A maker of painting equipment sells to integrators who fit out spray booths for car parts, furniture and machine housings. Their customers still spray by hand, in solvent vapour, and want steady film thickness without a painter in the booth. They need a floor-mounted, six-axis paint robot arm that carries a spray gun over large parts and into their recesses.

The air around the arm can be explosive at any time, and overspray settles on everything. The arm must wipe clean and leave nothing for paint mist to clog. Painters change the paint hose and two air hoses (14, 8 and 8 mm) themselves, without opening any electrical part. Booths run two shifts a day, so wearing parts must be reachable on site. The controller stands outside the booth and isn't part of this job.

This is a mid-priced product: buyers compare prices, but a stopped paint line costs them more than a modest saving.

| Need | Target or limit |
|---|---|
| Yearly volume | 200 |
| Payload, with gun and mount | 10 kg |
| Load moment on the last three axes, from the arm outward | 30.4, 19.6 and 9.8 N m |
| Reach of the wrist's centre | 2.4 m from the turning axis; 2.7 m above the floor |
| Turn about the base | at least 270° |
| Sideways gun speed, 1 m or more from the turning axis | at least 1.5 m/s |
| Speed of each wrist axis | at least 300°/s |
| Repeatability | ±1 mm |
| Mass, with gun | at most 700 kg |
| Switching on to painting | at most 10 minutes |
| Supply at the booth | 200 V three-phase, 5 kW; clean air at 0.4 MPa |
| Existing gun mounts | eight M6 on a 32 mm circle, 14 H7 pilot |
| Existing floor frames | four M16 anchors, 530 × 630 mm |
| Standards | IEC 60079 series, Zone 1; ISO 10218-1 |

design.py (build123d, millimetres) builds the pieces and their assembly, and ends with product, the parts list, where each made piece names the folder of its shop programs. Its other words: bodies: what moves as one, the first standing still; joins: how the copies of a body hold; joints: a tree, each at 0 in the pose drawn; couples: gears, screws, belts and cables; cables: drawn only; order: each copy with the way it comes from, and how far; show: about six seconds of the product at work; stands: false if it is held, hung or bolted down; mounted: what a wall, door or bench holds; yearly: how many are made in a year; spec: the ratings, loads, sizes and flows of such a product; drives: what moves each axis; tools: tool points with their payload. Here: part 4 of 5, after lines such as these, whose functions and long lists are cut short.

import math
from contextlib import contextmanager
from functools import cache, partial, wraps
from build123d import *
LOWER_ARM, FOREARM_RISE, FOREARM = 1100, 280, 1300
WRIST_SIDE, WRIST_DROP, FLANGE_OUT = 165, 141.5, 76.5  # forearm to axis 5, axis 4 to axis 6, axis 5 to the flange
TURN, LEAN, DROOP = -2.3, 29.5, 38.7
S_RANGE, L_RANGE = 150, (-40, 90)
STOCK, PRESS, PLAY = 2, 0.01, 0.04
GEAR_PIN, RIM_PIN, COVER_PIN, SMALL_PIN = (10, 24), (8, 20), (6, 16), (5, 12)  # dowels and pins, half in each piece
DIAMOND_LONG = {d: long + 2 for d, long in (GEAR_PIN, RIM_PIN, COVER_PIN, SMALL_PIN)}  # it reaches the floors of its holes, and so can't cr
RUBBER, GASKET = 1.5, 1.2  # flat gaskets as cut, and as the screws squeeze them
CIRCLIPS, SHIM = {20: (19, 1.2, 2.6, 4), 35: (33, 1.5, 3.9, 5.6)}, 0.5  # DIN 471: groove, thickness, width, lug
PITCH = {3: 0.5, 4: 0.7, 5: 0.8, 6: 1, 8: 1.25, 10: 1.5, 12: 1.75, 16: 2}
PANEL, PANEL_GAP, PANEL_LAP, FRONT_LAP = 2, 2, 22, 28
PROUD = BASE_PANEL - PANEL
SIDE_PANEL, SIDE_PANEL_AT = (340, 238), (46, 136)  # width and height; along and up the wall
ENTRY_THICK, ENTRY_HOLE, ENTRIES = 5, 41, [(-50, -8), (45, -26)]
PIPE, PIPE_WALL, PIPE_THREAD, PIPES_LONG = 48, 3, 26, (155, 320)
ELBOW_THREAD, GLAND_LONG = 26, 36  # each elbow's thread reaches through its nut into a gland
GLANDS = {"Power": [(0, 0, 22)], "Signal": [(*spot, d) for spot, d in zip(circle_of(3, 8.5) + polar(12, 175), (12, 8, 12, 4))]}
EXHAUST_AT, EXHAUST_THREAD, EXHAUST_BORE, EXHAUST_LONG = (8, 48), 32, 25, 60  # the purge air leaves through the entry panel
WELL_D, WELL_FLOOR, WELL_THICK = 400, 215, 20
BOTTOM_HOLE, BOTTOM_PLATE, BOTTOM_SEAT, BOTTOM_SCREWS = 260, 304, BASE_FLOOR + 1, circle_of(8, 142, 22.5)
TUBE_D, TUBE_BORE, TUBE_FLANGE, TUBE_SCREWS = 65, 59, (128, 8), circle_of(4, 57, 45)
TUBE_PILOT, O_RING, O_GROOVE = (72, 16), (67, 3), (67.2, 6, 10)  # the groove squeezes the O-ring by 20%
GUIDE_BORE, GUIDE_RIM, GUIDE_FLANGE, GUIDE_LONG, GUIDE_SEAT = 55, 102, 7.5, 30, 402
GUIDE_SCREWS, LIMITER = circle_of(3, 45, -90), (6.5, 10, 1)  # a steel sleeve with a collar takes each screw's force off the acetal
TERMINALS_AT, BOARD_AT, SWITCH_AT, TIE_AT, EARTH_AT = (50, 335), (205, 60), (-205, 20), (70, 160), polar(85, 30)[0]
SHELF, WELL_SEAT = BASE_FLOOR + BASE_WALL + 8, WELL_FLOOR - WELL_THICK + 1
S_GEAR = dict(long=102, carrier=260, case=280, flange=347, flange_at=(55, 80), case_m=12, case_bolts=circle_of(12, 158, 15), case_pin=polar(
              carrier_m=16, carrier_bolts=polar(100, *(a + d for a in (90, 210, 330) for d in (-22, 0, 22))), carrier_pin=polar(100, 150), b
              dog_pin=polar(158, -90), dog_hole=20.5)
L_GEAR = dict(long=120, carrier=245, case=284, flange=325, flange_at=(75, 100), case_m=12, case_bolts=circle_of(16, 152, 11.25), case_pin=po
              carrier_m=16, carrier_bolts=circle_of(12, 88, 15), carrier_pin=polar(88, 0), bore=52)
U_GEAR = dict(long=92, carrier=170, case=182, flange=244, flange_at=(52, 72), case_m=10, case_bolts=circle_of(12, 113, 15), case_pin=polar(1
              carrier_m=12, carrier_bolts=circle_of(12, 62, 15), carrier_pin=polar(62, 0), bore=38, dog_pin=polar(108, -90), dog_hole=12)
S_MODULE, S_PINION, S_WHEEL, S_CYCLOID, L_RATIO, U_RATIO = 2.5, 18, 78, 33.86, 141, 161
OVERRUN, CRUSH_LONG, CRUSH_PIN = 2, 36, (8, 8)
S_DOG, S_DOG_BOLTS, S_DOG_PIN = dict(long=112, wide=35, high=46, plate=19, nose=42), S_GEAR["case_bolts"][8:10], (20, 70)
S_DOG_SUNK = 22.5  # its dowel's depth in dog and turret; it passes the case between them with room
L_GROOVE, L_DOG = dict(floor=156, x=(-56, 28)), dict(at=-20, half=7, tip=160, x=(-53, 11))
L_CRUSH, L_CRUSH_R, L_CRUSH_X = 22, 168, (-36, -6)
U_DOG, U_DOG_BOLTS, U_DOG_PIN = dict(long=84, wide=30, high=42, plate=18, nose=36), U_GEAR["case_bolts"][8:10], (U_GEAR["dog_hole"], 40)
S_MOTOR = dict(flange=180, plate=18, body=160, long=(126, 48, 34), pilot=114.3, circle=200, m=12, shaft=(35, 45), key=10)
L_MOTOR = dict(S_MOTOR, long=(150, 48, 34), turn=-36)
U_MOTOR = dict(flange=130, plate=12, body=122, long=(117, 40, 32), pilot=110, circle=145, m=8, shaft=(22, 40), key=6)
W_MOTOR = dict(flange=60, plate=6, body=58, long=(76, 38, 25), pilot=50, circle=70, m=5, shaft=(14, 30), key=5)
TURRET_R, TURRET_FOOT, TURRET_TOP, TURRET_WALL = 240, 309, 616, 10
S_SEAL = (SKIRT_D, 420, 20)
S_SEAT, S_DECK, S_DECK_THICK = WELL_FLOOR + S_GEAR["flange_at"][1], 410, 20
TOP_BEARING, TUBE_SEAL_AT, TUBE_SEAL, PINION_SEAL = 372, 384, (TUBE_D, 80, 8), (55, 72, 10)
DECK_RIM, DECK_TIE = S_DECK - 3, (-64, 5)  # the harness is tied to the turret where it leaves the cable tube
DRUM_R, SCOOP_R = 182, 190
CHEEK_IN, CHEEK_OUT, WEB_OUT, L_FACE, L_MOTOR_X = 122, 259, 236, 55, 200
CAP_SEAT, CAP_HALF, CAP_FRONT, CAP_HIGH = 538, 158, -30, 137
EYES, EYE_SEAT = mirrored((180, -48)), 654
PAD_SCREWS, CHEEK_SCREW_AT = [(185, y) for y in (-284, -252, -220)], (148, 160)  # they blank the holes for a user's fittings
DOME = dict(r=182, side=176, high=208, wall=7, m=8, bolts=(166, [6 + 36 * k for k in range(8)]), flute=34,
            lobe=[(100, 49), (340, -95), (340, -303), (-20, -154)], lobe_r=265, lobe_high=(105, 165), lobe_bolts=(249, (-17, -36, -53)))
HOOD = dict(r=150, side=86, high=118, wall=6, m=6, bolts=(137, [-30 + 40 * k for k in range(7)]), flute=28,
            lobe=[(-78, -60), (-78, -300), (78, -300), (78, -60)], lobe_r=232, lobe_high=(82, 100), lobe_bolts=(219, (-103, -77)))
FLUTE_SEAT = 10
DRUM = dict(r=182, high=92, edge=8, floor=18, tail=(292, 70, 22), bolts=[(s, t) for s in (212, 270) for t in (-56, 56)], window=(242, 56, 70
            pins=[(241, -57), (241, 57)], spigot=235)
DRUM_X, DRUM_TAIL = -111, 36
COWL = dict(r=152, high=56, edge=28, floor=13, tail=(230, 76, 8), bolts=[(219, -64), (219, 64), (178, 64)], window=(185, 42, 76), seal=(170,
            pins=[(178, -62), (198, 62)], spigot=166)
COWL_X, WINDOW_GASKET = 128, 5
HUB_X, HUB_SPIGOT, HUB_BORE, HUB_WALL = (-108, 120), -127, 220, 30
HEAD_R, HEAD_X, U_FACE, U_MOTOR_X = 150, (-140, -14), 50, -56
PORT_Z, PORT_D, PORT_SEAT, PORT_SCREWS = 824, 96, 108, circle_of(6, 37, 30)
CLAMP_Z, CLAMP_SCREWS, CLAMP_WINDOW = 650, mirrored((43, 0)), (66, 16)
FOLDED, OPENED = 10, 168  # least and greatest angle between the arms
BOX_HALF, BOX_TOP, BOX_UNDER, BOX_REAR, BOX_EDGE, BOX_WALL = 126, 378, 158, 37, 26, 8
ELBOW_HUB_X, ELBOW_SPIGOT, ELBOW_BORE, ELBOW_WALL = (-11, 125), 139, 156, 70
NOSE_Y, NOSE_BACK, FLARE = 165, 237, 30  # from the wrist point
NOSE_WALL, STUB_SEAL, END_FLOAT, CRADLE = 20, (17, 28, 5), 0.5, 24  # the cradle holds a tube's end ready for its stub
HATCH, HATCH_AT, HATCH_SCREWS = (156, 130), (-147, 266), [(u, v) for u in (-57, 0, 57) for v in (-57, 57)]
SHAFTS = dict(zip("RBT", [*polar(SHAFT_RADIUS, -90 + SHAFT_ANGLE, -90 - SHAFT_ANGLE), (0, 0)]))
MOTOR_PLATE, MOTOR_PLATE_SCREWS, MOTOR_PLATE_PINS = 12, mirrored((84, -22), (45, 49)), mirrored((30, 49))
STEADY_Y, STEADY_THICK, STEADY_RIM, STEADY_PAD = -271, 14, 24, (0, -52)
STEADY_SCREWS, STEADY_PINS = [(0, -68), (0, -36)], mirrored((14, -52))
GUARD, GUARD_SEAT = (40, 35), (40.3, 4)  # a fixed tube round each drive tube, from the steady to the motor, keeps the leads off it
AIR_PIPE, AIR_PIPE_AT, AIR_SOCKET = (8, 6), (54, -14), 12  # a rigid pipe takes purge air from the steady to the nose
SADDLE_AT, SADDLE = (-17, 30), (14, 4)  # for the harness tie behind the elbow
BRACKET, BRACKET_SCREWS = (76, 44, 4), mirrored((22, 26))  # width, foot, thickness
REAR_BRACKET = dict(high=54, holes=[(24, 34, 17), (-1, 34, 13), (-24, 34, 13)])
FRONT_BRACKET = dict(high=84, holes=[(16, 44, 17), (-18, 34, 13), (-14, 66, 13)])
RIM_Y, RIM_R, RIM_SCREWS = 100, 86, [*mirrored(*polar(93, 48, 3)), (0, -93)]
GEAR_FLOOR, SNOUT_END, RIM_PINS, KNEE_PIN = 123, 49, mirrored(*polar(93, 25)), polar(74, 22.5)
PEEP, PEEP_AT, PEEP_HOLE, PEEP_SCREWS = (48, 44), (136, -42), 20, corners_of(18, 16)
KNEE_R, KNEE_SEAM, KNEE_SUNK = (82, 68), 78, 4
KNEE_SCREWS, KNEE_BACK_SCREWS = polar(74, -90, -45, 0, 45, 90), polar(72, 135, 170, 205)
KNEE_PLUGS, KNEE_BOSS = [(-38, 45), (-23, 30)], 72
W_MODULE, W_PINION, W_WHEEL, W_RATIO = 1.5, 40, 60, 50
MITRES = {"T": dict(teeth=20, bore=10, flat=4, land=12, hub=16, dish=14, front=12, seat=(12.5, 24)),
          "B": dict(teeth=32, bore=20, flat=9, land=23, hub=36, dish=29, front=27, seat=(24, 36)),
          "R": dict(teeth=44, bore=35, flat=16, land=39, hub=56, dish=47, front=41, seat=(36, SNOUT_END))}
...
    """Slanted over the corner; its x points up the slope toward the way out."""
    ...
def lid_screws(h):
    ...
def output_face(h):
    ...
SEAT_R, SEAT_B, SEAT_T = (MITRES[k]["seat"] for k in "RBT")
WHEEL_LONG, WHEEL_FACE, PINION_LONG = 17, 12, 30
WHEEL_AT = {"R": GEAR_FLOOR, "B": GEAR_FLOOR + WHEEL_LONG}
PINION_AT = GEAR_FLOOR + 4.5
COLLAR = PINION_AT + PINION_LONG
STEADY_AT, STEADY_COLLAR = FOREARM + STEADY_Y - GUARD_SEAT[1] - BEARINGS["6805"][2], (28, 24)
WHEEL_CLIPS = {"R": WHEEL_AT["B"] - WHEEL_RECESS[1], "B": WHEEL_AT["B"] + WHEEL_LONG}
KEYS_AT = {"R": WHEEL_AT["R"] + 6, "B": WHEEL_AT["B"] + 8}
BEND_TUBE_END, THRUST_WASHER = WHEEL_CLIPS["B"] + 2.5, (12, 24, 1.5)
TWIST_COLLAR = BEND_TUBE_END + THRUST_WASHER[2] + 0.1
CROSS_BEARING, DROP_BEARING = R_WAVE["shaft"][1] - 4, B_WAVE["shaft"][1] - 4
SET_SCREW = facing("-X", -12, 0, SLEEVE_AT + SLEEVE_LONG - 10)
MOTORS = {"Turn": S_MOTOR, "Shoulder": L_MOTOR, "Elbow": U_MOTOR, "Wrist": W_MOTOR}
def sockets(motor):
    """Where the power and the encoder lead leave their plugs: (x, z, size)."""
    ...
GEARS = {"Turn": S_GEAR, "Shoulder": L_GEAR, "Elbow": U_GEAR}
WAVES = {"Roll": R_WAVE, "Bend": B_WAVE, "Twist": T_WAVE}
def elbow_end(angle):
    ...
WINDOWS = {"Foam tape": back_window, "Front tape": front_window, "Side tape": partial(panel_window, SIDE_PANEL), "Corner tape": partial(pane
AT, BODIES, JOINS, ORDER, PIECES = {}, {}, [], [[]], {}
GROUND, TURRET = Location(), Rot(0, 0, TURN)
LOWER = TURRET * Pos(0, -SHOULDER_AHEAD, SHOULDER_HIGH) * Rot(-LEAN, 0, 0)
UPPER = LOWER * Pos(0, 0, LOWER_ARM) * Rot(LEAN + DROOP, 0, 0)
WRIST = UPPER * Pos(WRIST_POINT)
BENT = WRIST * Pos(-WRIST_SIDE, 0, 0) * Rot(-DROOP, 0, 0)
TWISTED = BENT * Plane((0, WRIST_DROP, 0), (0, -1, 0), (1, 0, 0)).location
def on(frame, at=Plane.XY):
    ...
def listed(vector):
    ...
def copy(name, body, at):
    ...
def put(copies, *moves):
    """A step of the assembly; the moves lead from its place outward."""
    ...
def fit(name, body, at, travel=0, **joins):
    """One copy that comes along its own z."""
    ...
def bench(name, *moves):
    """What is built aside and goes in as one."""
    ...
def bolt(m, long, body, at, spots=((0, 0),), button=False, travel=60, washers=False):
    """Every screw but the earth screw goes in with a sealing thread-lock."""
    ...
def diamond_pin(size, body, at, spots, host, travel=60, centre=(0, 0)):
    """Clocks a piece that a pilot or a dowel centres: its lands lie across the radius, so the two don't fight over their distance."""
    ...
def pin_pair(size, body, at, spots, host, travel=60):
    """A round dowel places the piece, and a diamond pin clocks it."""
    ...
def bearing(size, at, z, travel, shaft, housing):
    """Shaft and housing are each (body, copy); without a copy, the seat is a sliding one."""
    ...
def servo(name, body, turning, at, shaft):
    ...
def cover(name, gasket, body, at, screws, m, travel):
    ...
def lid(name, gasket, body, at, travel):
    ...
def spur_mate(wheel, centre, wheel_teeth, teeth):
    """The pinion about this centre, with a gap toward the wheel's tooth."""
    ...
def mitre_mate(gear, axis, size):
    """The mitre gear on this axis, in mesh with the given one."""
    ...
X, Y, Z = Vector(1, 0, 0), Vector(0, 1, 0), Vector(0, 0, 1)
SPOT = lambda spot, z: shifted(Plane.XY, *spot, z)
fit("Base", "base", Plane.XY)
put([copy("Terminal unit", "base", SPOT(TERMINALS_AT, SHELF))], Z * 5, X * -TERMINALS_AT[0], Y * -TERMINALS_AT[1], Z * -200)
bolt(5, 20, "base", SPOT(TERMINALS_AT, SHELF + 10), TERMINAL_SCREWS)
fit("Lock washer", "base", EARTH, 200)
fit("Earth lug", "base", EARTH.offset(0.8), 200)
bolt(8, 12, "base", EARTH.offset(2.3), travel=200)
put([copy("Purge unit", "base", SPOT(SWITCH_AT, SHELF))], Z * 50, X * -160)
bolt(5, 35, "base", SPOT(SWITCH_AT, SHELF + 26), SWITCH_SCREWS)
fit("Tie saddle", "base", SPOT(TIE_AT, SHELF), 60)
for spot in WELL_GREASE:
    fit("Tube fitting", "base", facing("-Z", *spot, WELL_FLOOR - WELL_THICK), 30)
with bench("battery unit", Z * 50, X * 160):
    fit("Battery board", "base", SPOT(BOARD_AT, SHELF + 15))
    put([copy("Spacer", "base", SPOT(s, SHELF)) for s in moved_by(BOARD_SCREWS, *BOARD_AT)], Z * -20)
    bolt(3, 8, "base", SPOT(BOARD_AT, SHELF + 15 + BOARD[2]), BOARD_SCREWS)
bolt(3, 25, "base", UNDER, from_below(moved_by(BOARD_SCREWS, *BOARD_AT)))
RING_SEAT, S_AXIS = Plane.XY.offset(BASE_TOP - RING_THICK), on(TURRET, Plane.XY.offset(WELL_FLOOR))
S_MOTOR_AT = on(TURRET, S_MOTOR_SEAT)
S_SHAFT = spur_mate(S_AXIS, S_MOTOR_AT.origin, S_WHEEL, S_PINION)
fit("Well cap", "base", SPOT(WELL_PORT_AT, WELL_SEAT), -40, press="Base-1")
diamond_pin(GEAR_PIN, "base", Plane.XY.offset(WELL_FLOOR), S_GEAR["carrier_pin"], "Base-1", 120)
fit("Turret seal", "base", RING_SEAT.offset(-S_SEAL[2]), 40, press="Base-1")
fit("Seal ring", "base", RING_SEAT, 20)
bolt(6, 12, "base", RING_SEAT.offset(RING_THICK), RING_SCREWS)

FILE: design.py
with bench("turret", Z * 140):
    fit("Turret", "turret", on(TURRET))
    fit("Tube seal", "turret", on(TURRET).offset(TUBE_SEAL_AT), -130, press="Turret-1")
    diamond_pin(GEAR_PIN, "turret", flipped(S_AXIS, S_GEAR["flange_at"][1]), from_below(S_GEAR["case_pin"]), "Turret-1")
    # The top bearing is pressed on to the centre gear on the bench, over an anvil in the carrier's bore; its outer ring then slides into the turret.
    with bench("turn reducer", Z * -130):
        put([copy("Turn case", "turret", S_AXIS), copy("Turn carrier", "base", Plane.XY.offset(WELL_FLOOR)), copy("Centre gear", "turn gear", S_AXIS)])
        bearing("6816", S_AXIS, TOP_BEARING - WELL_FLOOR, 30, ("turn gear", "Centre gear-1"), ("turret", "Turret-1"))
    bolt(12, 45, "turret", flipped(S_AXIS, S_GEAR["flange_at"][0]), from_below([s for s in S_GEAR["case_bolts"] if s not in S_DOG_BOLTS]))
    DOG_AT = S_AXIS.offset(S_GEAR["flange_at"][0] - S_DOG["high"])
    fit("Dog dowel", "turret", shifted(S_AXIS, *S_GEAR["dog_pin"][0], S_GEAR["flange_at"][0] - S_DOG_SUNK), -100, press="Turret-1")
    fit("Turn dog", "turret", DOG_AT, -80)
    bolt(12, 50, "turret", flipped(DOG_AT, S_DOG["high"] - S_DOG["plate"] + 12.5), from_below(S_DOG_BOLTS))
    for at in (on(DOG_AT.location, flank) for flank in DOG_FLANKS):
        put([plug := copy("Turn crush plug", "turret", at)], at.z_dir * (CRUSH_PIN[1] + 1), Z * -80)
        JOINS.append([plug, "Turn dog-1", "press"])
bolt(16, 45, "base", facing("-Z", z=WELL_SEAT), from_below(S_GEAR["carrier_bolts"]), travel=200)
TUBE_FOOT = facing("-Z", z=WELL_SEAT - TUBE_FLANGE[1])


def guide(name, body, at, screws, travel, *moves):
    with bench(name, *moves):
        flange = fit("Cable guide", body, at)
        for spot in screws:
            fit("Limiter", body, shifted(at, *spot, GUIDE_FLANGE), 20, press=flange)
    bolt(4, 16, body, at.offset(GUIDE_FLANGE + LIMITER[2]), screws, travel=travel)


with bench("cable tube", Z * -440):
    fit("Cable tube", "base", Plane.XY.offset(WELL_SEAT))
    fit("O-ring", "base", Plane.XY.offset(WELL_SEAT + sum(O_GROOVE[1:]) / 2), 220)
bolt(5, 18, "base", TUBE_FOOT, TUBE_SCREWS, travel=200)
guide("lower guide", "base", TUBE_FOOT, GUIDE_SCREWS, 200, Z * -240)
guide("upper guide", "turret", on(TURRET).offset(GUIDE_SEAT), GUIDE_SCREWS[1:], 240, Z * 50, S_AXIS.y_dir * 60, Z * 220)
fit("Tie saddle", "turret", on(TURRET, SPOT(DECK_TIE, DECK_RIM)), 240)
fit("Turn shaft seal", "turret", S_MOTOR_AT.offset(-5 - PINION_SEAL[2]), 240, press="Turret-1")
lid("Bottom plate", "Bottom gasket", "base", facing("-Z", z=BOTTOM_SEAT), 30)
bolt(6, 12, "base", facing("-Z", z=BOTTOM_SEAT).offset(GASKET + 3), BOTTOM_SCREWS, button=True)
with bench("turn motor", Z * 92, S_AXIS.y_dir * -24, Z * 260):
    servo("Turn", "turret", "turn rotor", S_MOTOR_AT, S_SHAFT)
    fit("Turn pinion", "turn rotor", S_SHAFT, -60)
    bolt(8, 35, "turn rotor", flipped(S_SHAFT, -S_MOTOR["shaft"][1] - 18))
bolt(12, 35, "turret", S_MOTOR_AT.offset(S_MOTOR["plate"]), motor_screws(S_MOTOR), travel=240)

# ---- Axis 2
L_AXIS, L_OUTPUT = on(TURRET, SHOULDER).offset(L_FACE), on(LOWER, HUB).offset(L_FACE)
L_MOTOR_AT, ACROSS = shifted(L_AXIS, w=L_MOTOR_X - L_FACE, turn=L_MOTOR["turn"]), L_AXIS.z_dir
diamond_pin(GEAR_PIN, "turret", flipped(L_AXIS, L_GEAR["flange_at"][1]), from_below(L_GEAR["case_pin"]), "Turret-1")
TO_DOG = shifted(L_AXIS, turn=L_DOG["at"]).x_dir  # reducer and hub pass the turret's dog off centre
put([copy("Shoulder case", "turret", L_AXIS), copy("Shoulder carrier", "lower arm", L_OUTPUT)], ACROSS * -100, TO_DOG * -5, ACROSS * -340)
bolt(12, 40, "turret", flipped(L_AXIS, L_GEAR["flange_at"][0]), from_below(L_GEAR["case_bolts"]), travel=380)
fit("Shoulder shaft seal", "turret", L_MOTOR_AT.offset(-15), 100, press="Turret-1")
with bench("shoulder motor", ACROSS * 180):
    servo("Shoulder", "turret", "shoulder rotor", L_MOTOR_AT, L_MOTOR_AT)
    fit("Shoulder input gear", "shoulder rotor", L_MOTOR_AT, -60)
    bolt(8, 35, "shoulder rotor", flipped(L_MOTOR_AT, -L_MOTOR["shaft"][1] - 18))
bolt(12, 40, "turret", on(TURRET, SHOULDER).offset(L_MOTOR_X + L_MOTOR["plate"]), motor_screws(L_MOTOR), travel=240)

# The hub takes the dog into its groove before it goes home on the carrier.
with bench("lower arm", ACROSS * -14, TO_DOG * (L_DOG["tip"] - DRUM_R - 2), ACROSS * -400):
    fit("Lower arm", "lower arm", on(LOWER))
    fit("Hub sleeve", "lower arm", on(LOWER, facing("-X", HUB_X[0])), 40, press="Lower arm-1")
    diamond_pin(GEAR_PIN, "lower arm", L_OUTPUT, L_GEAR["carrier_pin"], "Lower arm-1", 100)
    fit("Plug M10", "lower arm", on(LOWER, HUB_PLUG), 30)
    fit("Plug M8", "lower arm", on(LOWER, HEAD_PLUG), 30)
    for end in GROOVE_ENDS:
        for x in L_CRUSH_X:
            fit("Shoulder crush plug", "lower arm", shifted(on(LOWER, end), 0, x), 15, press="Lower arm-1")
    for wall in CORE_WALLS:
        fit("Core plate", "lower arm", on(LOWER, wall).offset(-PANEL), 20, glue="Lower arm-1")
bolt(16, 55, "lower arm", flipped(on(LOWER, HUB), HUB_WALL + 1), from_below(L_GEAR["carrier_bolts"]), travel=280, washers=True)
# The clamp is closed round the harness on the bench, drawn in with it through the hub, and screwed from outside.
put([copy("Harness clamp", "lower arm", on(LOWER, CLAMP_SEAT).offset(-13))], ACROSS * -100, on(LOWER).z_dir * -CLAMP_Z, ACROSS * -200)
bolt(6, 22, "lower arm", on(LOWER, CLAMP_SEAT), CLAMP_SCREWS)

# ---- Axis 3
U_AXIS, U_OUTPUT = on(LOWER, facing("-X", U_FACE, 0, LOWER_ARM)), on(UPPER, facing("-X", U_FACE))
U_MOTOR_AT = shifted(U_AXIS, w=U_FACE - U_MOTOR_X, turn=-90)
diamond_pin(GEAR_PIN, "lower arm", flipped(U_AXIS, U_GEAR["flange_at"][1]), from_below(U_GEAR["case_pin"]), "Lower arm-1", 180)
put([copy("Elbow case", "lower arm", U_AXIS), copy("Elbow carrier", "upper arm", U_OUTPUT)], ACROSS * 200)
bolt(10, 35, "lower arm", flipped(U_AXIS, U_GEAR["flange_at"][0]), from_below([s for s in U_GEAR["case_bolts"] if s not in U_DOG_BOLTS]), travel=140)
ELBOW_DOG_AT = U_AXIS.offset(U_GEAR["flange_at"][0] - U_DOG["high"])
fit("Elbow dog dowel", "lower arm", shifted(U_AXIS, *U_GEAR["dog_pin"][0], U_GEAR["flange_at"][1] - U_DOG_PIN[1]), -180, press="Elbow case-1")
fit("Elbow dog", "lower arm", ELBOW_DOG_AT, -160)
bolt(10, 45, "lower arm", flipped(ELBOW_DOG_AT, U_DOG["high"] - U_DOG["plate"] + 10.5), from_below(U_DOG_BOLTS), travel=140)
for at in (on(ELBOW_DOG_AT.location, flank) for flank in ELBOW_DOG_FLANKS):
    put([plug := copy("Shoulder crush plug", "lower arm", at)], at.z_dir * (CRUSH_PIN[1] + 1), ACROSS * 140)
    JOINS.append([plug, "Elbow dog-1", "press"])
fit("Elbow shaft seal", "lower arm", U_MOTOR_AT.offset(-11), 120, press="Lower arm-1")
with bench("elbow motor", ACROSS * -180):
    servo("Elbow", "lower arm", "elbow rotor", U_MOTOR_AT, U_MOTOR_AT)
    fit("Elbow input gear", "elbow rotor", U_MOTOR_AT, -60)
    bolt(8, 35, "elbow rotor", flipped(U_MOTOR_AT, -U_MOTOR["shaft"][1] - 18))
bolt(8, 25, "lower arm", U_MOTOR_AT.offset(U_MOTOR["plate"]), motor_screws(U_MOTOR), travel=200)
with bench("upper arm", ACROSS * 280):
    fit("Upper arm", "upper arm", on(UPPER))
    fit("Elbow sleeve", "upper arm", on(UPPER, ELBOW).offset(ELBOW_HUB_X[1]), 40, press="Upper arm-1")
    diamond_pin(GEAR_PIN, "upper arm", U_OUTPUT, U_GEAR["carrier_pin"], "Upper arm-1", 100)
    fit("Plug M8", "upper arm", on(UPPER, ELBOW_PLUG), 30)
bolt(12, 45, "upper arm", on(UPPER, ELBOW).offset(ELBOW_WALL - 1), U_GEAR["carrier_bolts"], travel=100, washers=True)
fit("Tie saddle", "upper arm", shifted(on(UPPER, ELBOW), *SADDLE_AT, ELBOW_WALL), 100)

# ---- Axes 4 to 6: each plane lies at the apex of a mitre pair, with z along the shaft
FORE, AXIS_4, AXIS_5, AXIS_6 = on(WRIST, facing("+Y")), on(WRIST, facing("-X")), on(BENT, facing("+Y")), on(TWISTED, facing("+Y"))
ROLL_TUBE = mitre_mate(AXIS_4, FORE.z_dir, "R")
CROSS_TUBE = flipped(mitre_mate(AXIS_5, ACROSS, "B"), WRIST_SIDE)
BEND_TUBE = mitre_mate(CROSS_TUBE, FORE.z_dir, "B")
DROP_SHAFT = flipped(mitre_mate(AXIS_6, -AXIS_5.z_dir, "T"), WRIST_DROP)
CROSS_SHAFT = flipped(mitre_mate(DROP_SHAFT, ACROSS, "T"), WRIST_SIDE)
DRIVES = {"roll": spur_mate(ROLL_TUBE, shifted(FORE, *other_way([SHAFTS["R"]])[0]).origin, W_WHEEL, W_PINION),
          "bend": spur_mate(BEND_TUBE, shifted(FORE, *other_way([SHAFTS["B"]])[0]).origin, W_WHEEL, W_PINION),
          "twist": mitre_mate(CROSS_SHAFT, FORE.z_dir, "T")}
RING_AT, BACK = on(UPPER, NOSE_FACE), FORE.z_dir
IN_RING = ("upper arm", "Wrist base-1")


def key(body, at, d, z, shaft):
    fit("Key", body, on(at.location, facing("+X", d / 2, 0, z)), 12, press=shaft)


def nose_bearing(axis, stub):
    bearing("6903", DRIVES[axis], NOSE_Y, 60, (axis + " shaft", stub), ("upper arm", "Upper arm-1"))


def pinion_shaft(axis):
    at, body = DRIVES[axis], axis + " shaft"
    stub = fit("Pinion stub", body, at)
    key(body, at, 15, PINION_AT + PINION_LONG / 2, stub)
    seat = flipped(at, COLLAR) if axis == "roll" else at.offset(PINION_AT)
    fit("Wrist pinion", body, seat, 50 if axis == "roll" else -50, press=stub)
    bearing("6901", at, GEAR_FLOOR - 6, -20, (body, stub), IN_RING)
    nose_bearing(axis, stub)


def circlip(shaft, d, at, *moves):
    put([clip := copy(f"Circlip {d}", shaft[0], at)], *moves)
    JOINS.append([clip, shaft[1], "snap"])


def mitre_on(name, shaft, at, outlet=None):
    """Shim, gear, and what holds it. At a shaft's far end they go in through the housing's outlet, and the end screw through its lid."""
    size, body = MITRES[name[0]], shaft[0]
    d, front, back = size["bore"], size["front"], size["seat"][1]
    way = lambda z: [at.z_dir * (SEAT_T[0] - 1 - z), outlet * 110] if outlet else [at.z_dir * -30]
    put([copy(f"Shim {d}", body, at.offset(back - SHIM))], *way(back))
    put([copy(f"{name} mitre", body, at)], *way(back - SHIM))
    if d in CIRCLIPS:
        put([copy(f"Shim {d}", body, at.offset(front - SHIM))], *way(front))
        circlip(shaft, d, flipped(at, front - SHIM), *way(front))
    else:
        bolt(4, 10, body, flipped(at, front), washers=True)


def wave(name, at, fixed, output, moving):
    body = name.lower() + " input"
    put([copy(f"{name} wave case", fixed, at), copy(f"{name} wave output", moving, output), shaft := copy(f"{name} wave input", body, at)])
    mitre_on(name, (body, shaft), at)
    return body, shaft


def inner_shaft(name, size, mitre, at, around, far, spacer=None):
    """A shaft with its near mitre gear, inside a hollow one: each of its bearings has a shoulder there, and the gears keep both rings on."""
    shaft = name.lower(), fit(name, name.lower(), at, -180)
    for z, travel in ((MITRES[mitre[0]]["seat"][1], -40), (far, 70)):
        bearing(size, at, z, travel, shaft, around)
    mitre_on(mitre, shaft, at)
    if spacer:
        fit(spacer, shaft[0], at, 70)
    return shaft


def housing_on(name, sleeve, body, frame, h, travel):
    inlet, before = on(frame, facing("+X")), h["before"]
    with bench(body, inlet.z_dir * -travel):
        shell = fit(name, body, on(frame))
        fit(sleeve, body, inlet.offset(h["seam"]), 20, press=shell)
        diamond_pin(SMALL_PIN, body, inlet.offset(output_face(h)), before["pins"], shell)
    bolt(before["m"], 18, body, on(frame, facing("-X", output_face(h) - 9)), other_way(before["moving"]), travel=120)


STEADY = on(UPPER, STEADY_SEAT)
PIPE_UNION, PIPE_PLUG = shifted(STEADY, *other_way([AIR_PIPE_AT])[0], STEADY_THICK), shifted(RING_AT, *AIR_PIPE_AT)
pin_pair(SMALL_PIN, "upper arm", STEADY, STEADY_PINS, "Upper arm-1", 400)
with bench("steady", BACK * 30, STEADY.y_dir * 8, BACK * 400):
    fit("Shaft steady", "upper arm", STEADY)
    fit("Pipe union", "upper arm", PIPE_UNION, 30)
bolt(6, 25, "upper arm", STEADY.offset(STEADY_THICK), STEADY_SCREWS, travel=400)
fit("Air pipe", "upper arm", flipped(PIPE_PLUG, -AIR_PIPE_SUNK), -900)
fit("Plug M10", "upper arm", PIPE_PLUG, 30)
# The tubes go in from behind and stay in the forearm; the wrist finds its pins and plugs into them with its stubs.
for axis, at in DRIVES.items():
    fit("Stub seal", "upper arm", at.offset(NOSE_Y + BEARINGS["6903"][2] + END_FLOAT), -40, press="Upper arm-1")
    with bench(axis + " drive tube", BACK * 1200):
        tube = fit("Drive tube", axis + " shaft", at)
        with bench(axis + " collar", BACK * 340):
            collar = fit("Tube collar", axis + " shaft", at.offset(STEADY_AT), glue=tube)
            bearing("6805", at, STEADY_AT, -30, (axis + " shaft", collar), ("upper arm", "Shaft steady-1"))
pin_pair(RIM_PIN, "upper arm", RING_AT, RIM_PINS, "Upper arm-1")
with bench("wrist", BACK * -80):
    fit("Wrist base", "upper arm", RING_AT)
    diamond_pin(SMALL_PIN, "upper arm", RING_AT.offset(RIM_LONG - KNEE_SUNK), KNEE_PIN, "Wrist base-1")
    with bench("roll tube", BACK * 160):
        roll_tube = "roll tube", fit("Roll tube", "roll tube", ROLL_TUBE)
        bearing("6807", ROLL_TUBE, GEAR_FLOOR - 7, 40, roll_tube, IN_RING)
        key("roll tube", ROLL_TUBE, 35, KEYS_AT["R"], roll_tube[1])
        fit("Roll wheel", "roll tube", ROLL_TUBE.offset(WHEEL_AT["R"]), 30)
        circlip(roll_tube, 35, ROLL_TUBE.offset(WHEEL_CLIPS["R"]), BACK * 20)
    bearing("6807", ROLL_TUBE, SNOUT_END, -40, roll_tube, IN_RING)
    mitre_on("Roll", roll_tube, ROLL_TUBE)
    with bench("roll shaft", BACK * 70):
        pinion_shaft("roll")
    with bench("bend tube", BACK * 200):
        bend_tube = "bend tube", fit("Bend tube", "bend tube", BEND_TUBE)
        bearing("6704", BEND_TUBE, WHEEL_AT["B"] - 4, 40, bend_tube, roll_tube)
        key("bend tube", BEND_TUBE, 20, KEYS_AT["B"], bend_tube[1])
        fit("Bend wheel", "bend tube", BEND_TUBE.offset(WHEEL_AT["B"]), 30, press=bend_tube[1])
        circlip(bend_tube, 20, BEND_TUBE.offset(WHEEL_CLIPS["B"]), BACK * 20)
    bearing("6704", BEND_TUBE, SEAT_R[0], -40, bend_tube, roll_tube)
    mitre_on("Bend", bend_tube, BEND_TUBE)
    with bench("twist shaft", BACK * 200):
        twist_stub = "twist shaft", fit("Twist stub", "twist shaft", DRIVES["twist"])
        nose_bearing("twist", twist_stub[1])
        fit("Thrust washer", "twist shaft", DRIVES["twist"].offset(TWIST_COLLAR - THRUST_WASHER[2]), -160)
    bearing("6700", DRIVES["twist"], SEAT_B[0], -40, twist_stub, bend_tube)
    mitre_on("Twist", twist_stub, DRIVES["twist"])
    put([copy("Wrist knee", "upper arm", on(WRIST))], BACK * -120)
    bolt(6, 20, "upper arm", on(WRIST, facing("-Y", 0, KNEE_FOOT - 12)), KNEE_SCREWS, travel=160)
    bolt(6, 25, "upper arm", flipped(RING_AT, NOSE_Y - GEAR_FLOOR + 1), from_below(KNEE_BACK_SCREWS))
    with bench("bend shaft", BACK * 70):
        pinion_shaft("bend")
    for at in PEEP_PLANES:
        lid("Peep plate", "Peep gasket", "upper arm", on(RING_AT.location, at), 20)
        bolt(3, 8, "upper arm", on(RING_AT.location, at).offset(GASKET + PANEL), PEEP_SCREWS, button=True)
    with bench("roll unit", ACROSS * -100):
        roll_input = wave("Roll", AXIS_4, "upper arm", flipped(on(BENT, facing("+X")), WRIST_SIDE), "bend housing")
        cross_tube = inner_shaft("Cross tube", "6704", "Bend", CROSS_TUBE, roll_input, CROSS_BEARING, "Cross spacer")
        cross_shaft = inner_shaft("Cross shaft", "6700", "Twist", CROSS_SHAFT, cross_tube, WRIST_SIDE - SEAT_T[1] - 4)
    bolt(4, 20, "upper arm", AXIS_4.offset(R_WAVE["flange"][2]), R_WAVE["fixed"], travel=100)
    fit("Roll seal", "upper arm", AXIS_4.offset(KNEE_SEAM - R_WAVE["seal"][2]), 100, press="Wrist knee-1")
    housing_on("Bend housing", "Roll sleeve", "bend housing", BENT, BEND, 110)
    mitre_on("Bend", cross_tube, flipped(CROSS_TUBE, WRIST_SIDE), AXIS_5.z_dir)
    mitre_on("Twist", cross_shaft, flipped(CROSS_SHAFT, WRIST_SIDE), AXIS_5.z_dir)
    with bench("bend unit", AXIS_5.z_dir * 90):
        bend_input = wave("Bend", AXIS_5, "bend housing", flipped(on(TWISTED, facing("+X")), WRIST_DROP), "twist housing")
        drop_shaft = inner_shaft("Drop shaft", "6700", "Twist", DROP_SHAFT, bend_input, DROP_BEARING, "Drop spacer")
    bolt(4, 18, "bend housing", AXIS_5.offset(B_WAVE["flange"][2]), B_WAVE["fixed"], travel=80)
    fit("Bend seal", "bend housing", AXIS_5.offset(BEND["face"] - B_WAVE["seal"][2]), 80, press="Bend housing-1")
    housing_on("Twist housing", "Bend sleeve", "twist housing", TWISTED, TWIST, 90)
    mitre_on("Twist", drop_shaft, flipped(DROP_SHAFT, WRIST_DROP), AXIS_6.z_dir)
    with bench("twist unit", AXIS_6.z_dir * 60):
        wave("Twist", AXIS_6, "twist housing", AXIS_6, "flange")
    fit("Tool flange", "flange", AXIS_6, 30)
    bolt(3, 12, "flange", AXIS_6.offset(T_WAVE["out"][1] + 5), T_WAVE["moving"])
    with bench("flange cap", AXIS_6.z_dir * 40):
        fit("Flange cap", "twist housing", AXIS_6)
        fit("Flange seal", "twist housing", AXIS_6.offset(FLANGE_OUT - 5.5 - T_WAVE["seal"][2]), -30, press="Flange cap-1")
    bolt(4, 18, "twist housing", AXIS_6.offset(T_WAVE["flange"][2] + 5), T_WAVE["fixed"])
    for name, frame, h in (("Bend", BENT, BEND), ("Twist", TWISTED, TWIST)):
        lid(name + " lid", name + " gasket", name.lower() + " housing", on(frame, lid_plane(h)), 20)
        bolt(4, 12, name.lower() + " housing", on(frame, lid_plane(h)).offset(GASKET + LID_THICK), lid_screws(h))
    for at in (on(RING_AT.location, RIM_PLUG), *(on(WRIST, SPOT(s, KNEE_BOSS + 1)) for s in KNEE_PLUGS)):
        fit("Plug M8", "upper arm", at, 30)
for x, y in RIM_SCREWS:  # each is laid into its flute from the side
    put([copy("Screw M6x25", "upper arm", shifted(RING_AT, x, y, FLUTE_SEAT + 4))], RING_AT.z_dir * 28, (RING_AT.x_dir * x + RING_AT.y_dir * y))

PLATE_AT = on(UPPER, shifted(REAR_FACE, 0, FOREARM_RISE))
W_MOTORS_AT = {axis: Plane(at.offset(FOREARM + BOX_REAR + MOTOR_PLATE).origin, PLATE_AT.y_dir, BACK) for axis, at in DRIVES.items()}
pin_pair(COVER_PIN, "upper arm", PLATE_AT, MOTOR_PLATE_PINS, "Upper arm-1")
fit("Motor plate", "upper arm", PLATE_AT, 40)
bolt(6, 25, "upper arm", PLATE_AT.offset(MOTOR_PLATE), MOTOR_PLATE_SCREWS)
for axis, at in W_MOTORS_AT.items():
    fit("Shaft guard", "upper arm", shifted(at, w=-3 - END_FLOAT - GUARD_LONG, turn=90), 340)
    with bench(axis + " motor", BACK * 180):
        servo("Wrist", "upper arm", axis + " shaft", at, Plane(at.origin, DRIVES[axis].x_dir, BACK))
        fit("Motor sleeve", axis + " shaft", DRIVES[axis], -50)
        fit("Set screw M5x5", axis + " shaft", on(DRIVES[axis].location, SET_SCREW), 30)
    bolt(5, 16, "upper arm", at.offset(W_MOTOR["plate"]), motor_screws(W_MOTOR), travel=150)

# ---- Covers and panels
cover("Rear cover", "Rear gasket", "upper arm", on(UPPER, REAR_FACE), TAIL_SCREWS, 6, 190)
cover("Elbow hood", "Hood gasket", "lower arm", on(LOWER, HOOD_SEAT), cover_screws(HOOD), 6, 130)
cover("Shoulder dome", "Dome gasket", "turret", on(TURRET, DOME_SEAT), cover_screws(DOME), 8, 220)
cover("Turret cap", "Cap gasket", "turret", on(TURRET).offset(CAP_SEAT), CAP_SCREWS, 6, 140)
lid("Port cap", "Port gasket", "lower arm", on(LOWER, PORT_PLANE), 60)
bolt(6, 25, "lower arm", on(LOWER, PORT_PLANE).offset(GASKET + 14), PORT_SCREWS)
fit("Grommet", "turret", shifted(on(TURRET, DRUM_SEAT), DRUM["window"][0], 0, -1), 40, press="Turret-1")
for name, seal, host, at, sizes in (("Shoulder drum", "Hub seal", "Turret", on(TURRET, DRUM_SEAT), DRUM), ("Elbow cowl", "Elbow seal", "Lower arm", on(LOWER, COWL_SEAT), COWL)):
    body = host.lower()
    pin_pair(COVER_PIN, body, at, sizes["pins"], host + "-1", 130)
    with bench(name.lower(), at.z_dir * 200):
        shell = fit(name, body, at)
        fit(seal, body, flipped(at, sizes["seal"][2]), 30, press=shell)  # open toward the purged room, whose pressure closes its lip
        fit(name.split()[1].title() + " gasket", body, at.offset(GASKET - RUBBER), -30)
    bolt(6, 20, body, at.offset(FLUTE_SEAT), sizes["bolts"], travel=130)
HATCH_AT_POSE = on(UPPER, HATCH_PLANE)
lid("Hatch", "Hatch gasket", "upper arm", on(UPPER, HATCH_SEAT), 80)
bolt(5, 10, "upper arm", HATCH_AT_POSE, HATCH_SCREWS, button=True)
fit("Rating plate", "upper arm", HATCH_AT_POSE, 80, glue="Hatch-1")
fit("Foam tape", "turret", on(TURRET, BACK_WALL), 40, glue="Back panel-1")
fit("Back panel", "turret", on(TURRET, BACK_WALL), 100)
for spot in round_the(TURRET_R, on(TURRET, BACK_WALL), BACK_SCREWS):
    bolt(6, 10, "turret", spot, button=True)
fit("Front tape", "base", FRONT_WALL, 40, glue="Front panel-1")
fit("Front panel", "base", FRONT_FACE, 100)
for spot in FRONT_SCREWS:
    bolt(6, 12, "base", spot, button=True)
for k, (at, port) in enumerate(zip(SIDE_WALLS, ("Grease nipple", "Grease outlet")), 1):
    with bench(f"side panel {k}", at.z_dir * 40):
        fit("Side tape", "base", at, -20, glue=fit("Side panel", "base", at.offset(-PANEL)))
        fit(port, "base", at.offset(PROUD), 20)
        fit("Nut M10", "base", flipped(at, -PANEL), 20)
    bolt(6, 12, "base", at.offset(PROUD), panel_screws(SIDE_PANEL), button=True)
with bench("corner panel", CORNER_WALLS[0].z_dir * 40):
    fit("Corner tape", "base", CORNER_WALLS[0], -20, glue=fit("Corner panel", "base", CORNER_WALLS[0].offset(-PANEL)))
bolt(6, 12, "base", CORNER_WALLS[0].offset(PROUD), CORNER_SCREWS, button=True)
ENTRY_WALL, CONDUITS = CORNER_WALLS[1], ((90, 215), (60, 172))  # bend and turn of each elbow
EXHAUST = flipped(shifted(ENTRY_WALL, *EXHAUST_AT), -PANEL)
with bench("entry panel", ENTRY_WALL.z_dir * 80):
    fit("Corner tape", "base", ENTRY_WALL, -20, glue=fit("Entry panel", "base", ENTRY_WALL.offset(-PANEL)))
    for spot, (angle, turn), name in zip(ENTRIES, CONDUITS, GLANDS):
        fit(f"Conduit elbow {angle}", "base", shifted(ENTRY_WALL, *spot, ENTRY_THICK - PANEL, turn), 40)
        fit("Conduit nut", "base", flipped(shifted(ENTRY_WALL, *spot), -PANEL), 40)
        fit(name + " gland", "base", flipped(shifted(ENTRY_WALL, *spot), -PANEL - 6), 40)
    fit("Exhaust valve", "base", EXHAUST, 40)
    fit("Hose tail", "base", flipped(EXHAUST, -ENTRY_THICK), 40)
bolt(6, 12, "base", ENTRY_WALL.offset(ENTRY_THICK - PANEL), CORNER_SCREWS, button=True, travel=10)
for name, (angle, _) in zip(("Short conduit", "Long conduit"), CONDUITS):
    fit(name, "base", on(AT[f"Conduit elbow {angle}"][0], elbow_end(angle)).offset(10), 40)
fit("Plug M10", "base", FRONT_PLUG, 30)
fit("Plug M10", "turret", on(TURRET, CHEEK_PLUG), 30)
fit("Relief plug", "turret", on(TURRET, S_VENT), 30)
bolt(6, 10, "turret", on(TURRET, CHEEK_SCREW), button=True)
bolt(10, 16, "turret", on(TURRET, PAD_TOP), PAD_SCREWS)
PIECES["Screw M10x16"]["finish"] = "#bcbcb5 paint"
fit("Plug M16", "upper arm", on(UPPER, TOP_PLUG), 30)
for spot in EYES:
    fit("Eye bolt", "turret", on(TURRET, SPOT(spot, EYE_SEAT)), 40)

# ---- Paint hoses and gun
UNIONS = []

for name, seat, way, holes in zip(("Rear bracket", "Front bracket"), BRACKET_SEATS, ("+Y", "-Y"), (REAR_BRACKET["holes"], FRONT_BRACKET["holes"])):
    at = on(UPPER, shifted(seat, turn=-90))
    fit(name, "upper arm", at, 60)
    bolt(6, 12, "upper arm", at.offset(BRACKET[2]), BRACKET_SCREWS, travel=90)
    UNIONS.append([on(at.location, facing(way, x, BRACKET[2] * (way == "+Y"), z)) for x, z, _ in holes])
    for union, (_, _, d) in zip(UNIONS[-1], holes):
        fit(f"Union M{d - 1}", "upper arm", union, 50)
        fit(f"Union nut M{d - 1}", "upper arm", flipped(union, -BRACKET[2]), 50)
TOOL = shifted(AXIS_6, w=FLANGE_OUT, turn=90)
fit("Gun spacer", "flange", TOOL, 30)
bolt(6, 30, "flange", TOOL.offset(SPACER_LONG - 22), FLANGE_HOLES[::2])
fit("Gun post", "flange", TOOL.offset(SPACER_LONG), 30)
fit("Gun bar", "flange", TOOL.offset(SPACER_LONG + POST[2]), 30)
BAR_SEAT = TOOL.offset(SPACER_LONG + POST[2] + BAR[2] - 10)
bolt(6, 80, "flange", BAR_SEAT, POST_SCREWS)
put([copy("Gun", "flange", TOOL)], TOOL.y_dir * 120)
bolt(6, 25, "flange", BAR_SEAT, GUN_SCREWS)

# ======== What each piece is made of, or bought as
PAINT, STEEL, BLACK = "#bcbcb5 paint", "steel", "blackened steel"
MADE = {
    ("cast iron", PAINT): ["Base"],
    ("ductile iron", PAINT): ["Turret"],
    # The arms and the wrist's castings are solution treated and aged to T6.
    ("aluminium A356", PAINT): ["Lower arm", "Upper arm", "Shoulder dome", "Elbow hood", "Turret cap", "Rear cover", "Shoulder drum", "Elbow cowl", "Wrist base", "Twist housing"],
    ("aluminium A356", "#a3a29c paint"): ["Wrist knee", "Bend housing"],
    ("steel DC01", PAINT): ["Side panel", "Corner panel", "Front panel", "Back panel", "Bottom plate"],
    ("structural steel S355", PAINT): ["Entry panel"],
    ("aluminium 1050-H14", "aluminium"): ["Turn crush plug"],
    ("aluminium 1050-H14", "black paint"): ["Shoulder crush plug"],
    ("aluminium 6063-T6", "aluminium"): ["Shaft guard", "Air pipe"],
    ("mild steel S235", PAINT): ["Seal ring", "Rear bracket", "Front bracket"],
    ("mild steel S235", "zinc steel"): ["Short conduit", "Long conduit"],
    ("aluminium 5052-H32", PAINT): ["Core plate", "Hatch", "Peep plate", "Twist lid"],
    ("aluminium 5052-H32", "#a3a29c paint"): ["Bend lid"],
    ("aluminium 6061-T6", "aluminium"): ["Motor plate", "Shaft steady", "Flange cap", "Gun spacer", "Gun post", "Gun bar"],
    ("aluminium 6061-T6", "#9a9a8c paint"): ["Port cap"],
    ("brass C260", "brass"): ["Rating plate"],
    ("steel C45", STEEL): ["Cable tube", "Tube collar", "Motor sleeve", "Tool flange", "Turn dog", "Elbow dog", "Cross spacer", "Drop spacer"],
    ("alloy steel 42CrMo4", STEEL): ["Drive tube", "Roll tube", "Bend tube", "Cross tube", "Cross shaft", "Drop shaft", "Twist stub", "Pinion stub"],
    ("case-hardening steel 16MnCr5", STEEL): ["Roll wheel", "Bend wheel", "Wrist pinion", "Turn pinion"],
    ("rubber NBR", "black rubber"): [name + " gasket" for name in ("Dome", "Hood", "Cap", "Rear", "Drum", "Cowl", "Port", "Hatch", "Peep", "Bend", "Twist", "Bottom")],
    ("acetal (POM)", "white plastic"): ["Cable guide"],
    ("FR4", "green plastic"): ["Battery board"],
}
PIECES.update({name: {"folder": name.lower().replace(" ", "_"), "material": material, "finish": finish} for (material, finish), names in MADE.items() for name in names})


def threads(m, spots, z0, z1, male=False, pitch=0):
    return [{"male": male, "d": m, "pitch": pitch or PITCH[m], "from": listed((*s, z0)), "to": listed((*s, z1))} for s in spots]


def buy(name, sold_as, grams, finish=STEEL, material="steel", tapped=()):
    PIECES[name] = {"bought": sold_as, "grams": grams, "finish": finish, "material": material, **({"threads": tapped} if tapped else {})}


CENTRE = [(0, 0)]
for name, rating, kilos in (("Turn", "2.9 kW 18.6 N m", 19.5), ("Shoulder", "4.4 kW 28.4 N m", 23), ("Elbow", "1.3 kW 8.34 N m", 8.6), ("Wrist", "400 W 1.27 N m", 2.2)):
    sold_as, long = f"AC servo motor 200 V {rating} with 24 V holding brake and intrinsically safe absolute encoder, Ex ib", MOTORS[name]["shaft"][1]
    buy(name + " stator", sold_as, round(kilos * 600), "black paint")
    buy(name + " brake", sold_as, round(kilos * 160), "black paint")
    buy(name + " encoder", sold_as, round(kilos * 30), "#a01c1c plastic", "aluminium")
    buy(name + " rotor", sold_as, round(kilos * 210), tapped=threads(8, CENTRE, -long, 20 - long) * (name != "Wrist"))
for name, size, kilos, gear in (("Turn", "RV-200C, hollow,", 55.6, "Centre gear"), ("Shoulder", "RV-320E-141", 44.3, "Shoulder input gear"), ("Elbow", "RV-110E-161", 17.4, "Elbow input gear")):
    sold_as, m = f"cycloidal reducer {size} with main bearings and input gear", GEARS[name]["carrier_m"]
    buy(name + " case", sold_as, round(kilos * 380), BLACK)
    buy(name + " carrier", sold_as, round(kilos * 620), tapped=threads(m, GEARS[name]["carrier_bolts"], 0, 2 * m))
    buy(gear, sold_as, {"Turn": 5800, "Shoulder": 620, "Elbow": 240}[name])
for name, size, grams in (("Roll", 25, (620, 1200, 280)), ("Bend", 20, (380, 800, 160)), ("Twist", 17, (480, 270, 38))):
    sold_as, end = f"strain wave reducer size {size}, 50:1, with crossed-roller bearing", WAVES[name]["out"][1]
    buy(name + " wave case", sold_as, grams[0])
    buy(name + " wave output", sold_as, grams[1], tapped=threads(WAVES[name]["m"], WAVES[name]["moving"], end, end - 10))
    buy(name + " wave input", sold_as, grams[2], tapped=threads(4, CENTRE, SEAT_T[0], SEAT_T[0] + 11) * (name == "Twist"))
    buy(name + " mitre", f"mitre gear, module 1.5, {MITRES[name[0]]['teeth']} teeth, case-hardened and lapped", {"Roll": 195, "Bend": 90, "Twist": 30}[name])
for size in MITRES.values():
    buy(f"Shim {size['bore']}", f"shim ring {size['bore']}x{size['land']}x{SHIM}, picked from 0.1 to 0.9 to set the backlash", round((size["land"] ** 2 - size["bore"] ** 2) * SHIM * 0.0062, 2), material="spring steel")
for d, grams in ((20, 1.3), (35, 4)):
    buy(f"Circlip {d}", f"circlip DIN 471 {d}x{CIRCLIPS[d][1]}", grams, BLACK, "spring steel")
    PIECES[f"Circlip {d}"]["flexible"] = True
buy("Thrust washer", "thrust washer 12x24x1.5, steel lined with bronze and PTFE", 3.8)
buy("Washer M4", "large washer ISO 7093 M4", 0.8)
for size, grams in (("6700", 2), ("6704", 6), ("6805", 22), ("6807", 30), ("6816", 150), ("6901", 10), ("6903", 18)):
    kind = {"6700": " C3", "6704": " C3", "6805": "-2RS", "6816": "-2RS"}.get(size, "")  # the sealed ones run outside the grease
    for ring in ("inner", "outer"):
        buy(f"Bearing {size} {ring}", f"BEARING {size}" if size[1] == "9" else f"thin-section ball bearing {size}{kind}, {'x'.join(map(str, BEARINGS[size]))}", grams / 2)
# Faces that meet metal to metal round a grease room get anaerobic flange sealant.
SEALS = {"Turret seal": S_SEAL, "Tube seal": TUBE_SEAL, "Turn shaft seal": PINION_SEAL, "Shoulder shaft seal": (50, 72, 10), "Elbow shaft seal": (36, 52, 7), "Hub seal": DRUM["seal"],
         "Elbow seal": COWL["seal"], "Roll seal": R_WAVE["seal"], "Bend seal": B_WAVE["seal"], "Flange seal": T_WAVE["seal"], "Stub seal": STUB_SEAL}
for name, (d, big, wide) in SEALS.items():
    buy(name, f"radial lip seal {d}x{big}x{wide} FKM, with dust lip, packed with grease", round((big * big - d * d) * wide / 1000), "black rubber", "rubber FKM")
# No lip runs on aluminium
SLEEVES = {name + " sleeve": (sizes["seal"][0], sizes["spigot"], long) for name, sizes, long in (
    ("Hub", DRUM, HUB_X[0] - HUB_SPIGOT), ("Elbow", COWL, ELBOW_SPIGOT - ELBOW_HUB_X[1]), ("Roll", R_WAVE, SEAL_LAND), ("Bend", B_WAVE, SEAL_LAND))}
for name, (d, bore, long) in SLEEVES.items():
    buy(name, f"shaft wear sleeve {bore}x{d}x{long}, hardened and plunge ground", round((d * d - bore * bore) * long * 0.0062))
buy("Dog dowel", "hardened dowel ISO 8734 20x70", 171)
buy("Elbow dog dowel", "hardened dowel ISO 8734 12x40", 35)
for (d, long), grams in zip(DIAMOND_LONG.items(), (12, 6.6, 3, 1.6)):
    buy(f"Diamond pin {d}x{long}", f"hardened diamond locating pin {d}x{long}, shank p6, head {d - PLAY:g}", grams)
buy("Well cap", "sealing end cap 52x10 NBR, steel reinforced", 22, "black rubber", "rubber NBR")
buy("Limiter", "flanged compression limiter M4, 7.5 long", 1.4, "zinc steel")
buy("Relief plug", "grease relief valve M16, opens at 20 kPa", 20, BLACK, tapped=threads(16, CENTRE, 0, -14, True))
buy("Key", "parallel key DIN 6885 A 4x4x12", 1.4)
PIECES.update({"Nut M10": {"bought": "ISO4035 M10"}, "Set screw M5x5": {"bought": "ISO4026 M5x5"},
               "O-ring": {"bought": "ORING {}x{}".format(*O_RING), "finish": "black rubber", "material": "rubber NBR"}})
for m, grams in ((12, 27), (16, 48)):
    buy(f"Washer M{m}", f"hardened thick washer DIN 7349 M{m}", grams, BLACK)
for m, grams, finish in ((8, 4.5, BLACK), (10, 8, "brass"), (16, 36, PAINT)):
    buy(f"Plug M{m}", f"screw plug with collar M{m}", grams, finish, tapped=threads(m, CENTRE, 0, -8, True))
for m in (12, 16):
    buy(f"Union M{m}", f"bulkhead hose union M{m}x1.5, anodised", 2 * m, "#b3372b paint", "aluminium", threads(m, CENTRE, 0, -16, True, 1.5))
    buy(f"Union nut M{m}", f"lock nut M{m}x1.5", m / 2, "zinc steel", tapped=threads(m, CENTRE, 0, 6, pitch=1.5))
for angle, _ in CONDUITS:
    socket = {"male": False, "d": PIPE, "pitch": 1.5, "from": listed(elbow_end(angle).offset(32).origin), "to": listed(elbow_end(angle).offset(8).origin)}
    buy(f"Conduit elbow {angle}", f"{angle} degree conduit elbow M40x1.5 to M48x1.5", 620, "zinc steel", tapped=[socket, *threads(40, CENTRE, 0, -ELBOW_THREAD, True, 1.5)])
for name in ("Short conduit", "Long conduit"):
    PIECES[name]["threads"] = threads(PIPE, CENTRE, 0, PIPE_THREAD, True, 1.5)
buy("Conduit nut", "conduit lock nut M40x1.5", 35, "zinc steel", tapped=threads(40, CENTRE, 0, 6, pitch=1.5))
for name, holes in GLANDS.items():
    buy(name + " gland", f"Ex e cable gland with female thread M40x1.5, insert for {' + '.join(str(d) for _, _, d in holes)} mm", 200, "brass", "brass", threads(40, CENTRE, 0, 16, pitch=1.5))
buy("Exhaust valve", "purge exhaust valve DN25, M32x1.5, opens at 1 kPa, with orifice and Ex ia flow switch set to 250 L/min", 190, "aluminium", "aluminium",
    threads(EXHAUST_THREAD, CENTRE, 0, -ENTRY_THICK - 7, True, 1.5))
buy("Hose tail", "hose tail M32x1.5 with clamp sleeve, for a hose of 32 mm bore", 100, "aluminium", "aluminium", threads(EXHAUST_THREAD, CENTRE, 0, 8, pitch=1.5))
buy("Pipe union", "straight push-in union M12 for 8 mm pipe and 6 mm hose", 20, "brass", "brass", threads(12, CENTRE, 0, -STEADY_THICK, True))
buy("Tube fitting", "straight fitting M10 for 6 mm grease tube", 18, "brass", "brass", threads(10, CENTRE, 0, -10, True))
buy("Grease nipple", "bulkhead grease nipple M10 for 6 mm tube", 25, "brass", "brass", threads(10, CENTRE, 0, -9, True))
buy("Grease outlet", "bulkhead grease outlet M10 for 6 mm tube, with screw plug", 12, "brass", "brass", threads(10, CENTRE, 0, -10, True))
buy("Eye bolt", "lifting eye bolt DIN 580 M16", 280, PAINT, tapped=threads(16, CENTRE, 0, -27, True))
buy("Terminal unit", "junction box with an Ex e room (250 V 100 A; earth stud; keyed sockets 2 M40, 1 M23, 3 M17) and a separate Ex i room (7 M12), an inlet to each", 2400, "aluminium", "aluminium")
buy("Lock washer", "toothed lock washer DIN 6798 A 8.4", 0.7, "zinc steel", "spring steel")
buy("Earth lug", "ring terminal M8 for 6 mm2 earth wire", 5, "zinc steel", "copper")
buy("Purge unit", "purge manifold 300 L/min with regulator and Ex ia pressure switches, 0.25 and 5 kPa over its reference port", 1100, "aluminium", "aluminium")
buy("Spacer", "hexagon spacer M3x15", 2.5, "brass", "brass", threads(3, CENTRE, 0, 15))
buy("Harness clamp", "two-part flat cable clamp 66x16", 60, "black plastic", "PA6", threads(6, CLAMP_SCREWS, 0, -12))
buy("Grommet", "split cable grommet 56x70", 30, "black rubber", "rubber NBR")
buy("Tie saddle", "cable tie saddle with M6 stud", 6, "zinc steel", tapped=threads(6, CENTRE, 0, -8, True))
for name, long in zip(WINDOWS, (670, 1080, 950, 680)):
    buy(name, f"self-adhesive closed-cell foam tape 9x5, {long} long", round(long / 140), "black rubber", "foam")
buy("Gun", "automatic air spray gun", 1400, "#77736a paint", "aluminium", threads(6, GUN_SCREWS, SPACER_LONG + POST[2], SPACER_LONG + POST[2] - 12))


# ======== Motion
def hinge(name, parent, at, moves=None, limits=None):
    return {"name": name, "type": "hinge", "on": parent, "moves": moves or name, "at": listed(at.origin), "axis": listed(at.z_dir), **({"range": [round(v, 1) for v in limits]} if limits else {})}


def geared(follows, drive, ratio, *between, **kind):
    return {"follows": follows, "drive": drive, "ratio": ratio, "between": list(between), **kind}


def mitres_of(body, size):
    return [name for name in BODIES[body] if name.startswith(size + " mitre")]


def servo_drive(joint, motor, copy_number, rated, peak, speed, coupled=None):
    return {"joint": joint, "by": [f"{motor} stator-{copy_number}", f"{motor} rotor-{copy_number}"], "rated": rated, "peak": peak, "speed": speed, "brake": True, **({"with": coupled} if coupled else {})}


ARMS_APART = 90 - LEAN - DROOP
JOINTS = [
    hinge("turn", "base", S_AXIS, "turret", (-S_RANGE - TURN, S_RANGE - TURN)),
    hinge("shoulder", "turret", L_AXIS, "lower arm", [LEAN + end for end in L_RANGE]),
    hinge("elbow", "lower arm", U_AXIS, "upper arm", (FOLDED - ARMS_APART, OPENED - ARMS_APART)),
    hinge("roll", "upper arm", AXIS_4, "bend housing", (90 - DROOP - 260, 90 - DROOP + 260)),
    # Bend has its whole range with the wrist stretched out and the gun turned away; with the wrist folded back along the forearm, the controller ends it near 195 degrees.
    {**hinge("bend", "bend housing", AXIS_5, "twist housing", (-270, 270)), "after": {"roll": 180, "twist": 180}},
    hinge("twist", "twist housing", AXIS_6, "flange", (-260, 260)),
    hinge("turn gear", "turret", S_AXIS), hinge("turn rotor", "turret", S_SHAFT),
    hinge("shoulder rotor", "turret", L_AXIS), hinge("elbow rotor", "lower arm", U_AXIS),
    hinge("roll input", "upper arm", AXIS_4), hinge("roll tube", "upper arm", FORE), hinge("bend tube", "upper arm", FORE),
    *(hinge(axis + " shaft", "upper arm", at) for axis, at in DRIVES.items()),
    hinge("bend input", "bend housing", AXIS_5), hinge("cross tube", "bend housing", flipped(AXIS_4)), hinge("cross shaft", "bend housing", flipped(AXIS_4)),
    hinge("twist input", "twist housing", AXIS_6), hinge("drop shaft", "twist housing", flipped(AXIS_5)),
]
COUPLES = [
    geared("turn gear", "turn", S_CYCLOID, "Centre gear-1", "Turn carrier-1", unit=True),
    geared("turn rotor", "turn gear", -S_WHEEL / S_PINION, "Turn pinion-1", "Centre gear-1"),
    geared("shoulder rotor", "shoulder", L_RATIO, "Shoulder input gear-1", "Shoulder carrier-1", unit=True),
    geared("elbow rotor", "elbow", U_RATIO, "Elbow input gear-1", "Elbow carrier-1", unit=True),
    *(geared(axis + " input", axis, -W_RATIO, f"{axis.title()} wave input-1", f"{axis.title()} wave output-1", unit=True) for axis in DRIVES),
    geared("roll tube", "roll input", -1, *mitres_of("roll tube", "Roll"), *mitres_of("roll input", "Roll")),
    geared("cross tube", "bend input", -1, mitres_of("cross tube", "Bend")[1], *mitres_of("bend input", "Bend")),
    geared("drop shaft", "twist input", -1, mitres_of("drop shaft", "Twist")[1], *mitres_of("twist input", "Twist")),
    geared("bend tube", "cross tube", 1, *mitres_of("bend tube", "Bend"), mitres_of("cross tube", "Bend")[0]),
    geared("cross shaft", "drop shaft", 1, mitres_of("cross shaft", "Twist")[1], mitres_of("drop shaft", "Twist")[0]),
    geared("twist shaft", "cross shaft", 1, *mitres_of("twist shaft", "Twist"), mitres_of("cross shaft", "Twist")[0]),
    geared("roll shaft", "roll tube", -W_WHEEL / W_PINION, "Wrist pinion-1", "Roll wheel-1"),
    geared("bend shaft", "bend tube", -W_WHEEL / W_PINION, "Wrist pinion-2", "Bend wheel-1"),
]


# ======== Cables and hoses
def ways(body, frame, *rows):
    """Rows of a point and a heading, in the frame of a link."""
    return [(body, (at := on(frame, Plane(row[:3], z_dir=row[3:]))).origin, at.z_dir) for row in rows]


def strand(route, side, u, v):
    """One cable of a bundle, so far beside the bundle's middle."""
    before, points = route[0][2], []
    for body, point, heading in route:
        side, before = side - (before + heading) * (side.dot(heading) / (1 + before.dot(heading))), heading
        points.append((body, point + side * u + heading.cross(side) * v, heading))
    return points


def backward(route):
    return [(body, point, -heading) for body, point, heading in route[::-1]]


def cable(d, finish, route):
    return {"d": d, "finish": finish, "through": [[body, listed(point), listed(heading)] for body, point, heading in route]}


def plug_in(body, at, motor, lead):
    x, z, _ = sockets(motor)[lead]
    return ways(body, at.location, (x, 0, z, -1, 0, 0))


# Each lead is plugged at both ends on the bench and drawn up from the base, motor plug first; its other plug stays in the base.
# From the turret down through the cable tube, and round a slack loop on the base's floor to the tie. Nothing grips the bundle
# for 1.05 m between that tie and the turret's, so axis 1 twists it by 145 degrees a metre.
DESCENT = (ways("turret", TURRET, (0, 0, S_DECK + 2, 0, 0, -1))
           + ways("base", GROUND, (0, 0, 178, 0, 0, -1), (-48, -58, 66, -0.5, -0.8, -0.45), (-84, -150, 46, 0, -1, 0), (-4, -230, 46, 1, 0, 0), (76, -150, 46, 0, 1, 0),
                  (TIE_AT[0], 60, 52, 0, 1, 0), (*TIE_AT, SHELF + 28, 0, 1, 0)))


def rise(u, v):
    return backward(strand(DESCENT, X, u, -v))


TO_HUB = (ways("turret", TURRET, (-7, 0, S_DECK + 2, 0, 0, 1), (-35, -58, 466, -0.45, -0.9, 0), (DRUM_X, -104, 458, -1, 0, 0), (-165, -146, 488, 0, -0.8, 0.6), (-165, -255, 568, 0, -0.8, 0.6))
          + ways("lower arm", LOWER, (HUB_X[0], 0, 0, 1, 0, 0), (-40, 0, 85, 0.15, 0, 1)))
TO_ELBOW = (ways("lower arm", LOWER, (65, 0, CLAMP_Z, 0, 0, 1), (55, 0, 877, 0, 0, 1), (93, 0, 915, 1, 0, 0), (COWL_X, 0, 915, 1, 0, 0), (160, 0, 947, 0, 0, 1), (160, 0, LOWER_ARM - 32, 0, 0, 1))
            + ways("upper arm", UPPER, (COWL_X, 0, 0, -1, 0, 0), (100, *SADDLE_AT, 0, -0.5, 0.87), (95, -75, 150, 0, -0.2, 1),
                   (SHAFTS["R"][0] + GUARD[0] / 2 + 22, -86, FOREARM_RISE + SHAFTS["R"][1], 0, 0, 1)))
# Power lead and encoder lead of each motor: diameter, place in the cable tube, and the way from the trunk to the plug
TURRET_LEADS = [(S_MOTOR_AT, S_MOTOR, 0, 12, (13, 10), [(62, -12, 468, 1, 0, 0.3), (186, 66, 500, 0.1, 1, 0)]),
                (S_MOTOR_AT, S_MOTOR, 1, 6, (-1, 18), [(30, 10, 480, 0.6, 0, 1), (116, 62, 545, 0.3, 0.4, 1), (134, 96, 592, 0.2, 1, 0.4)]),
                (L_MOTOR_AT, L_MOTOR, 0, 13, (15, -4), [(70, -42, 468, 1, -0.6, 0.2), (180, -120, 474, 1, -0.4, 0), (CHEEK_OUT, -140, 484, 1, -0.2, 0.15)]),
                (L_MOTOR_AT, L_MOTOR, 1, 6, (9, -17), [(60, -56, 460, 1, -0.6, 0.1), (180, -130, 458, 1, -0.3, 0), (CHEEK_OUT, -138, 464, 1, 0, 0.1), (360, -166, 500, 1, -0.4, 0.35)])]

ELBOW_LEADS = [(10, (0, 0), -21, [(-40, -8, 850, -0.7, 0, 1), (-112, 0, 935, -1, 0, 0.8)]), (6, (0, 9), 18, [(-20, 16, 850, -0.8, 0, 1), (-150, 12, 925, -1, 0, 0.25)])]
ON_GUARD = FOREARM_RISE + GUARD[0] / 2 + 4  # the leads that cross the middle guard are tied down on it
WRIST_LEADS = [("roll", 0, 7, (9, -9), (4.5, -9), [(62, -20, 280, -0.3, 1, 0.3), (46, 78, 298, 0, 1, 0)]),
               ("roll", 1, 6, (9, 0), (4.5, 0), [(68, -25, 294, -0.2, 1, 0.3), (56, 140, 298, -0.1, 1, 0)]),
               ("twist", 0, 7, (0, -9), (-4.5, -9), [(52, -25, 304, -0.3, 1, 0.3), (42, 42, 312, -0.1, 1, 0.3), (20, 86, 353, -0.6, 0.7, 0.1)]),
               ("twist", 1, 6, (9, 9), (4.5, 9), [(62, -35, 308, -0.2, 1, 0.3), (56, 45, 312, -0.1, 1, 0.1), (20, 154, 349, -0.6, 0.8, 0)]),
               ("bend", 0, 7, (-9, -9), (-4.5, 0), [(0, -90, ON_GUARD, -1, 0, 0), (-46, -10, 300, 0, 1, 0), (-46, 78, 298, 0, 1, 0)]),
               ("bend", 1, 6, (-9, 0), (-4.5, 9), [(0, -99, ON_GUARD, -1, 0, 0), (-58, -10, 304, 0, 1, 0), (-56, 140, 298, 0.1, 1, 0)])]
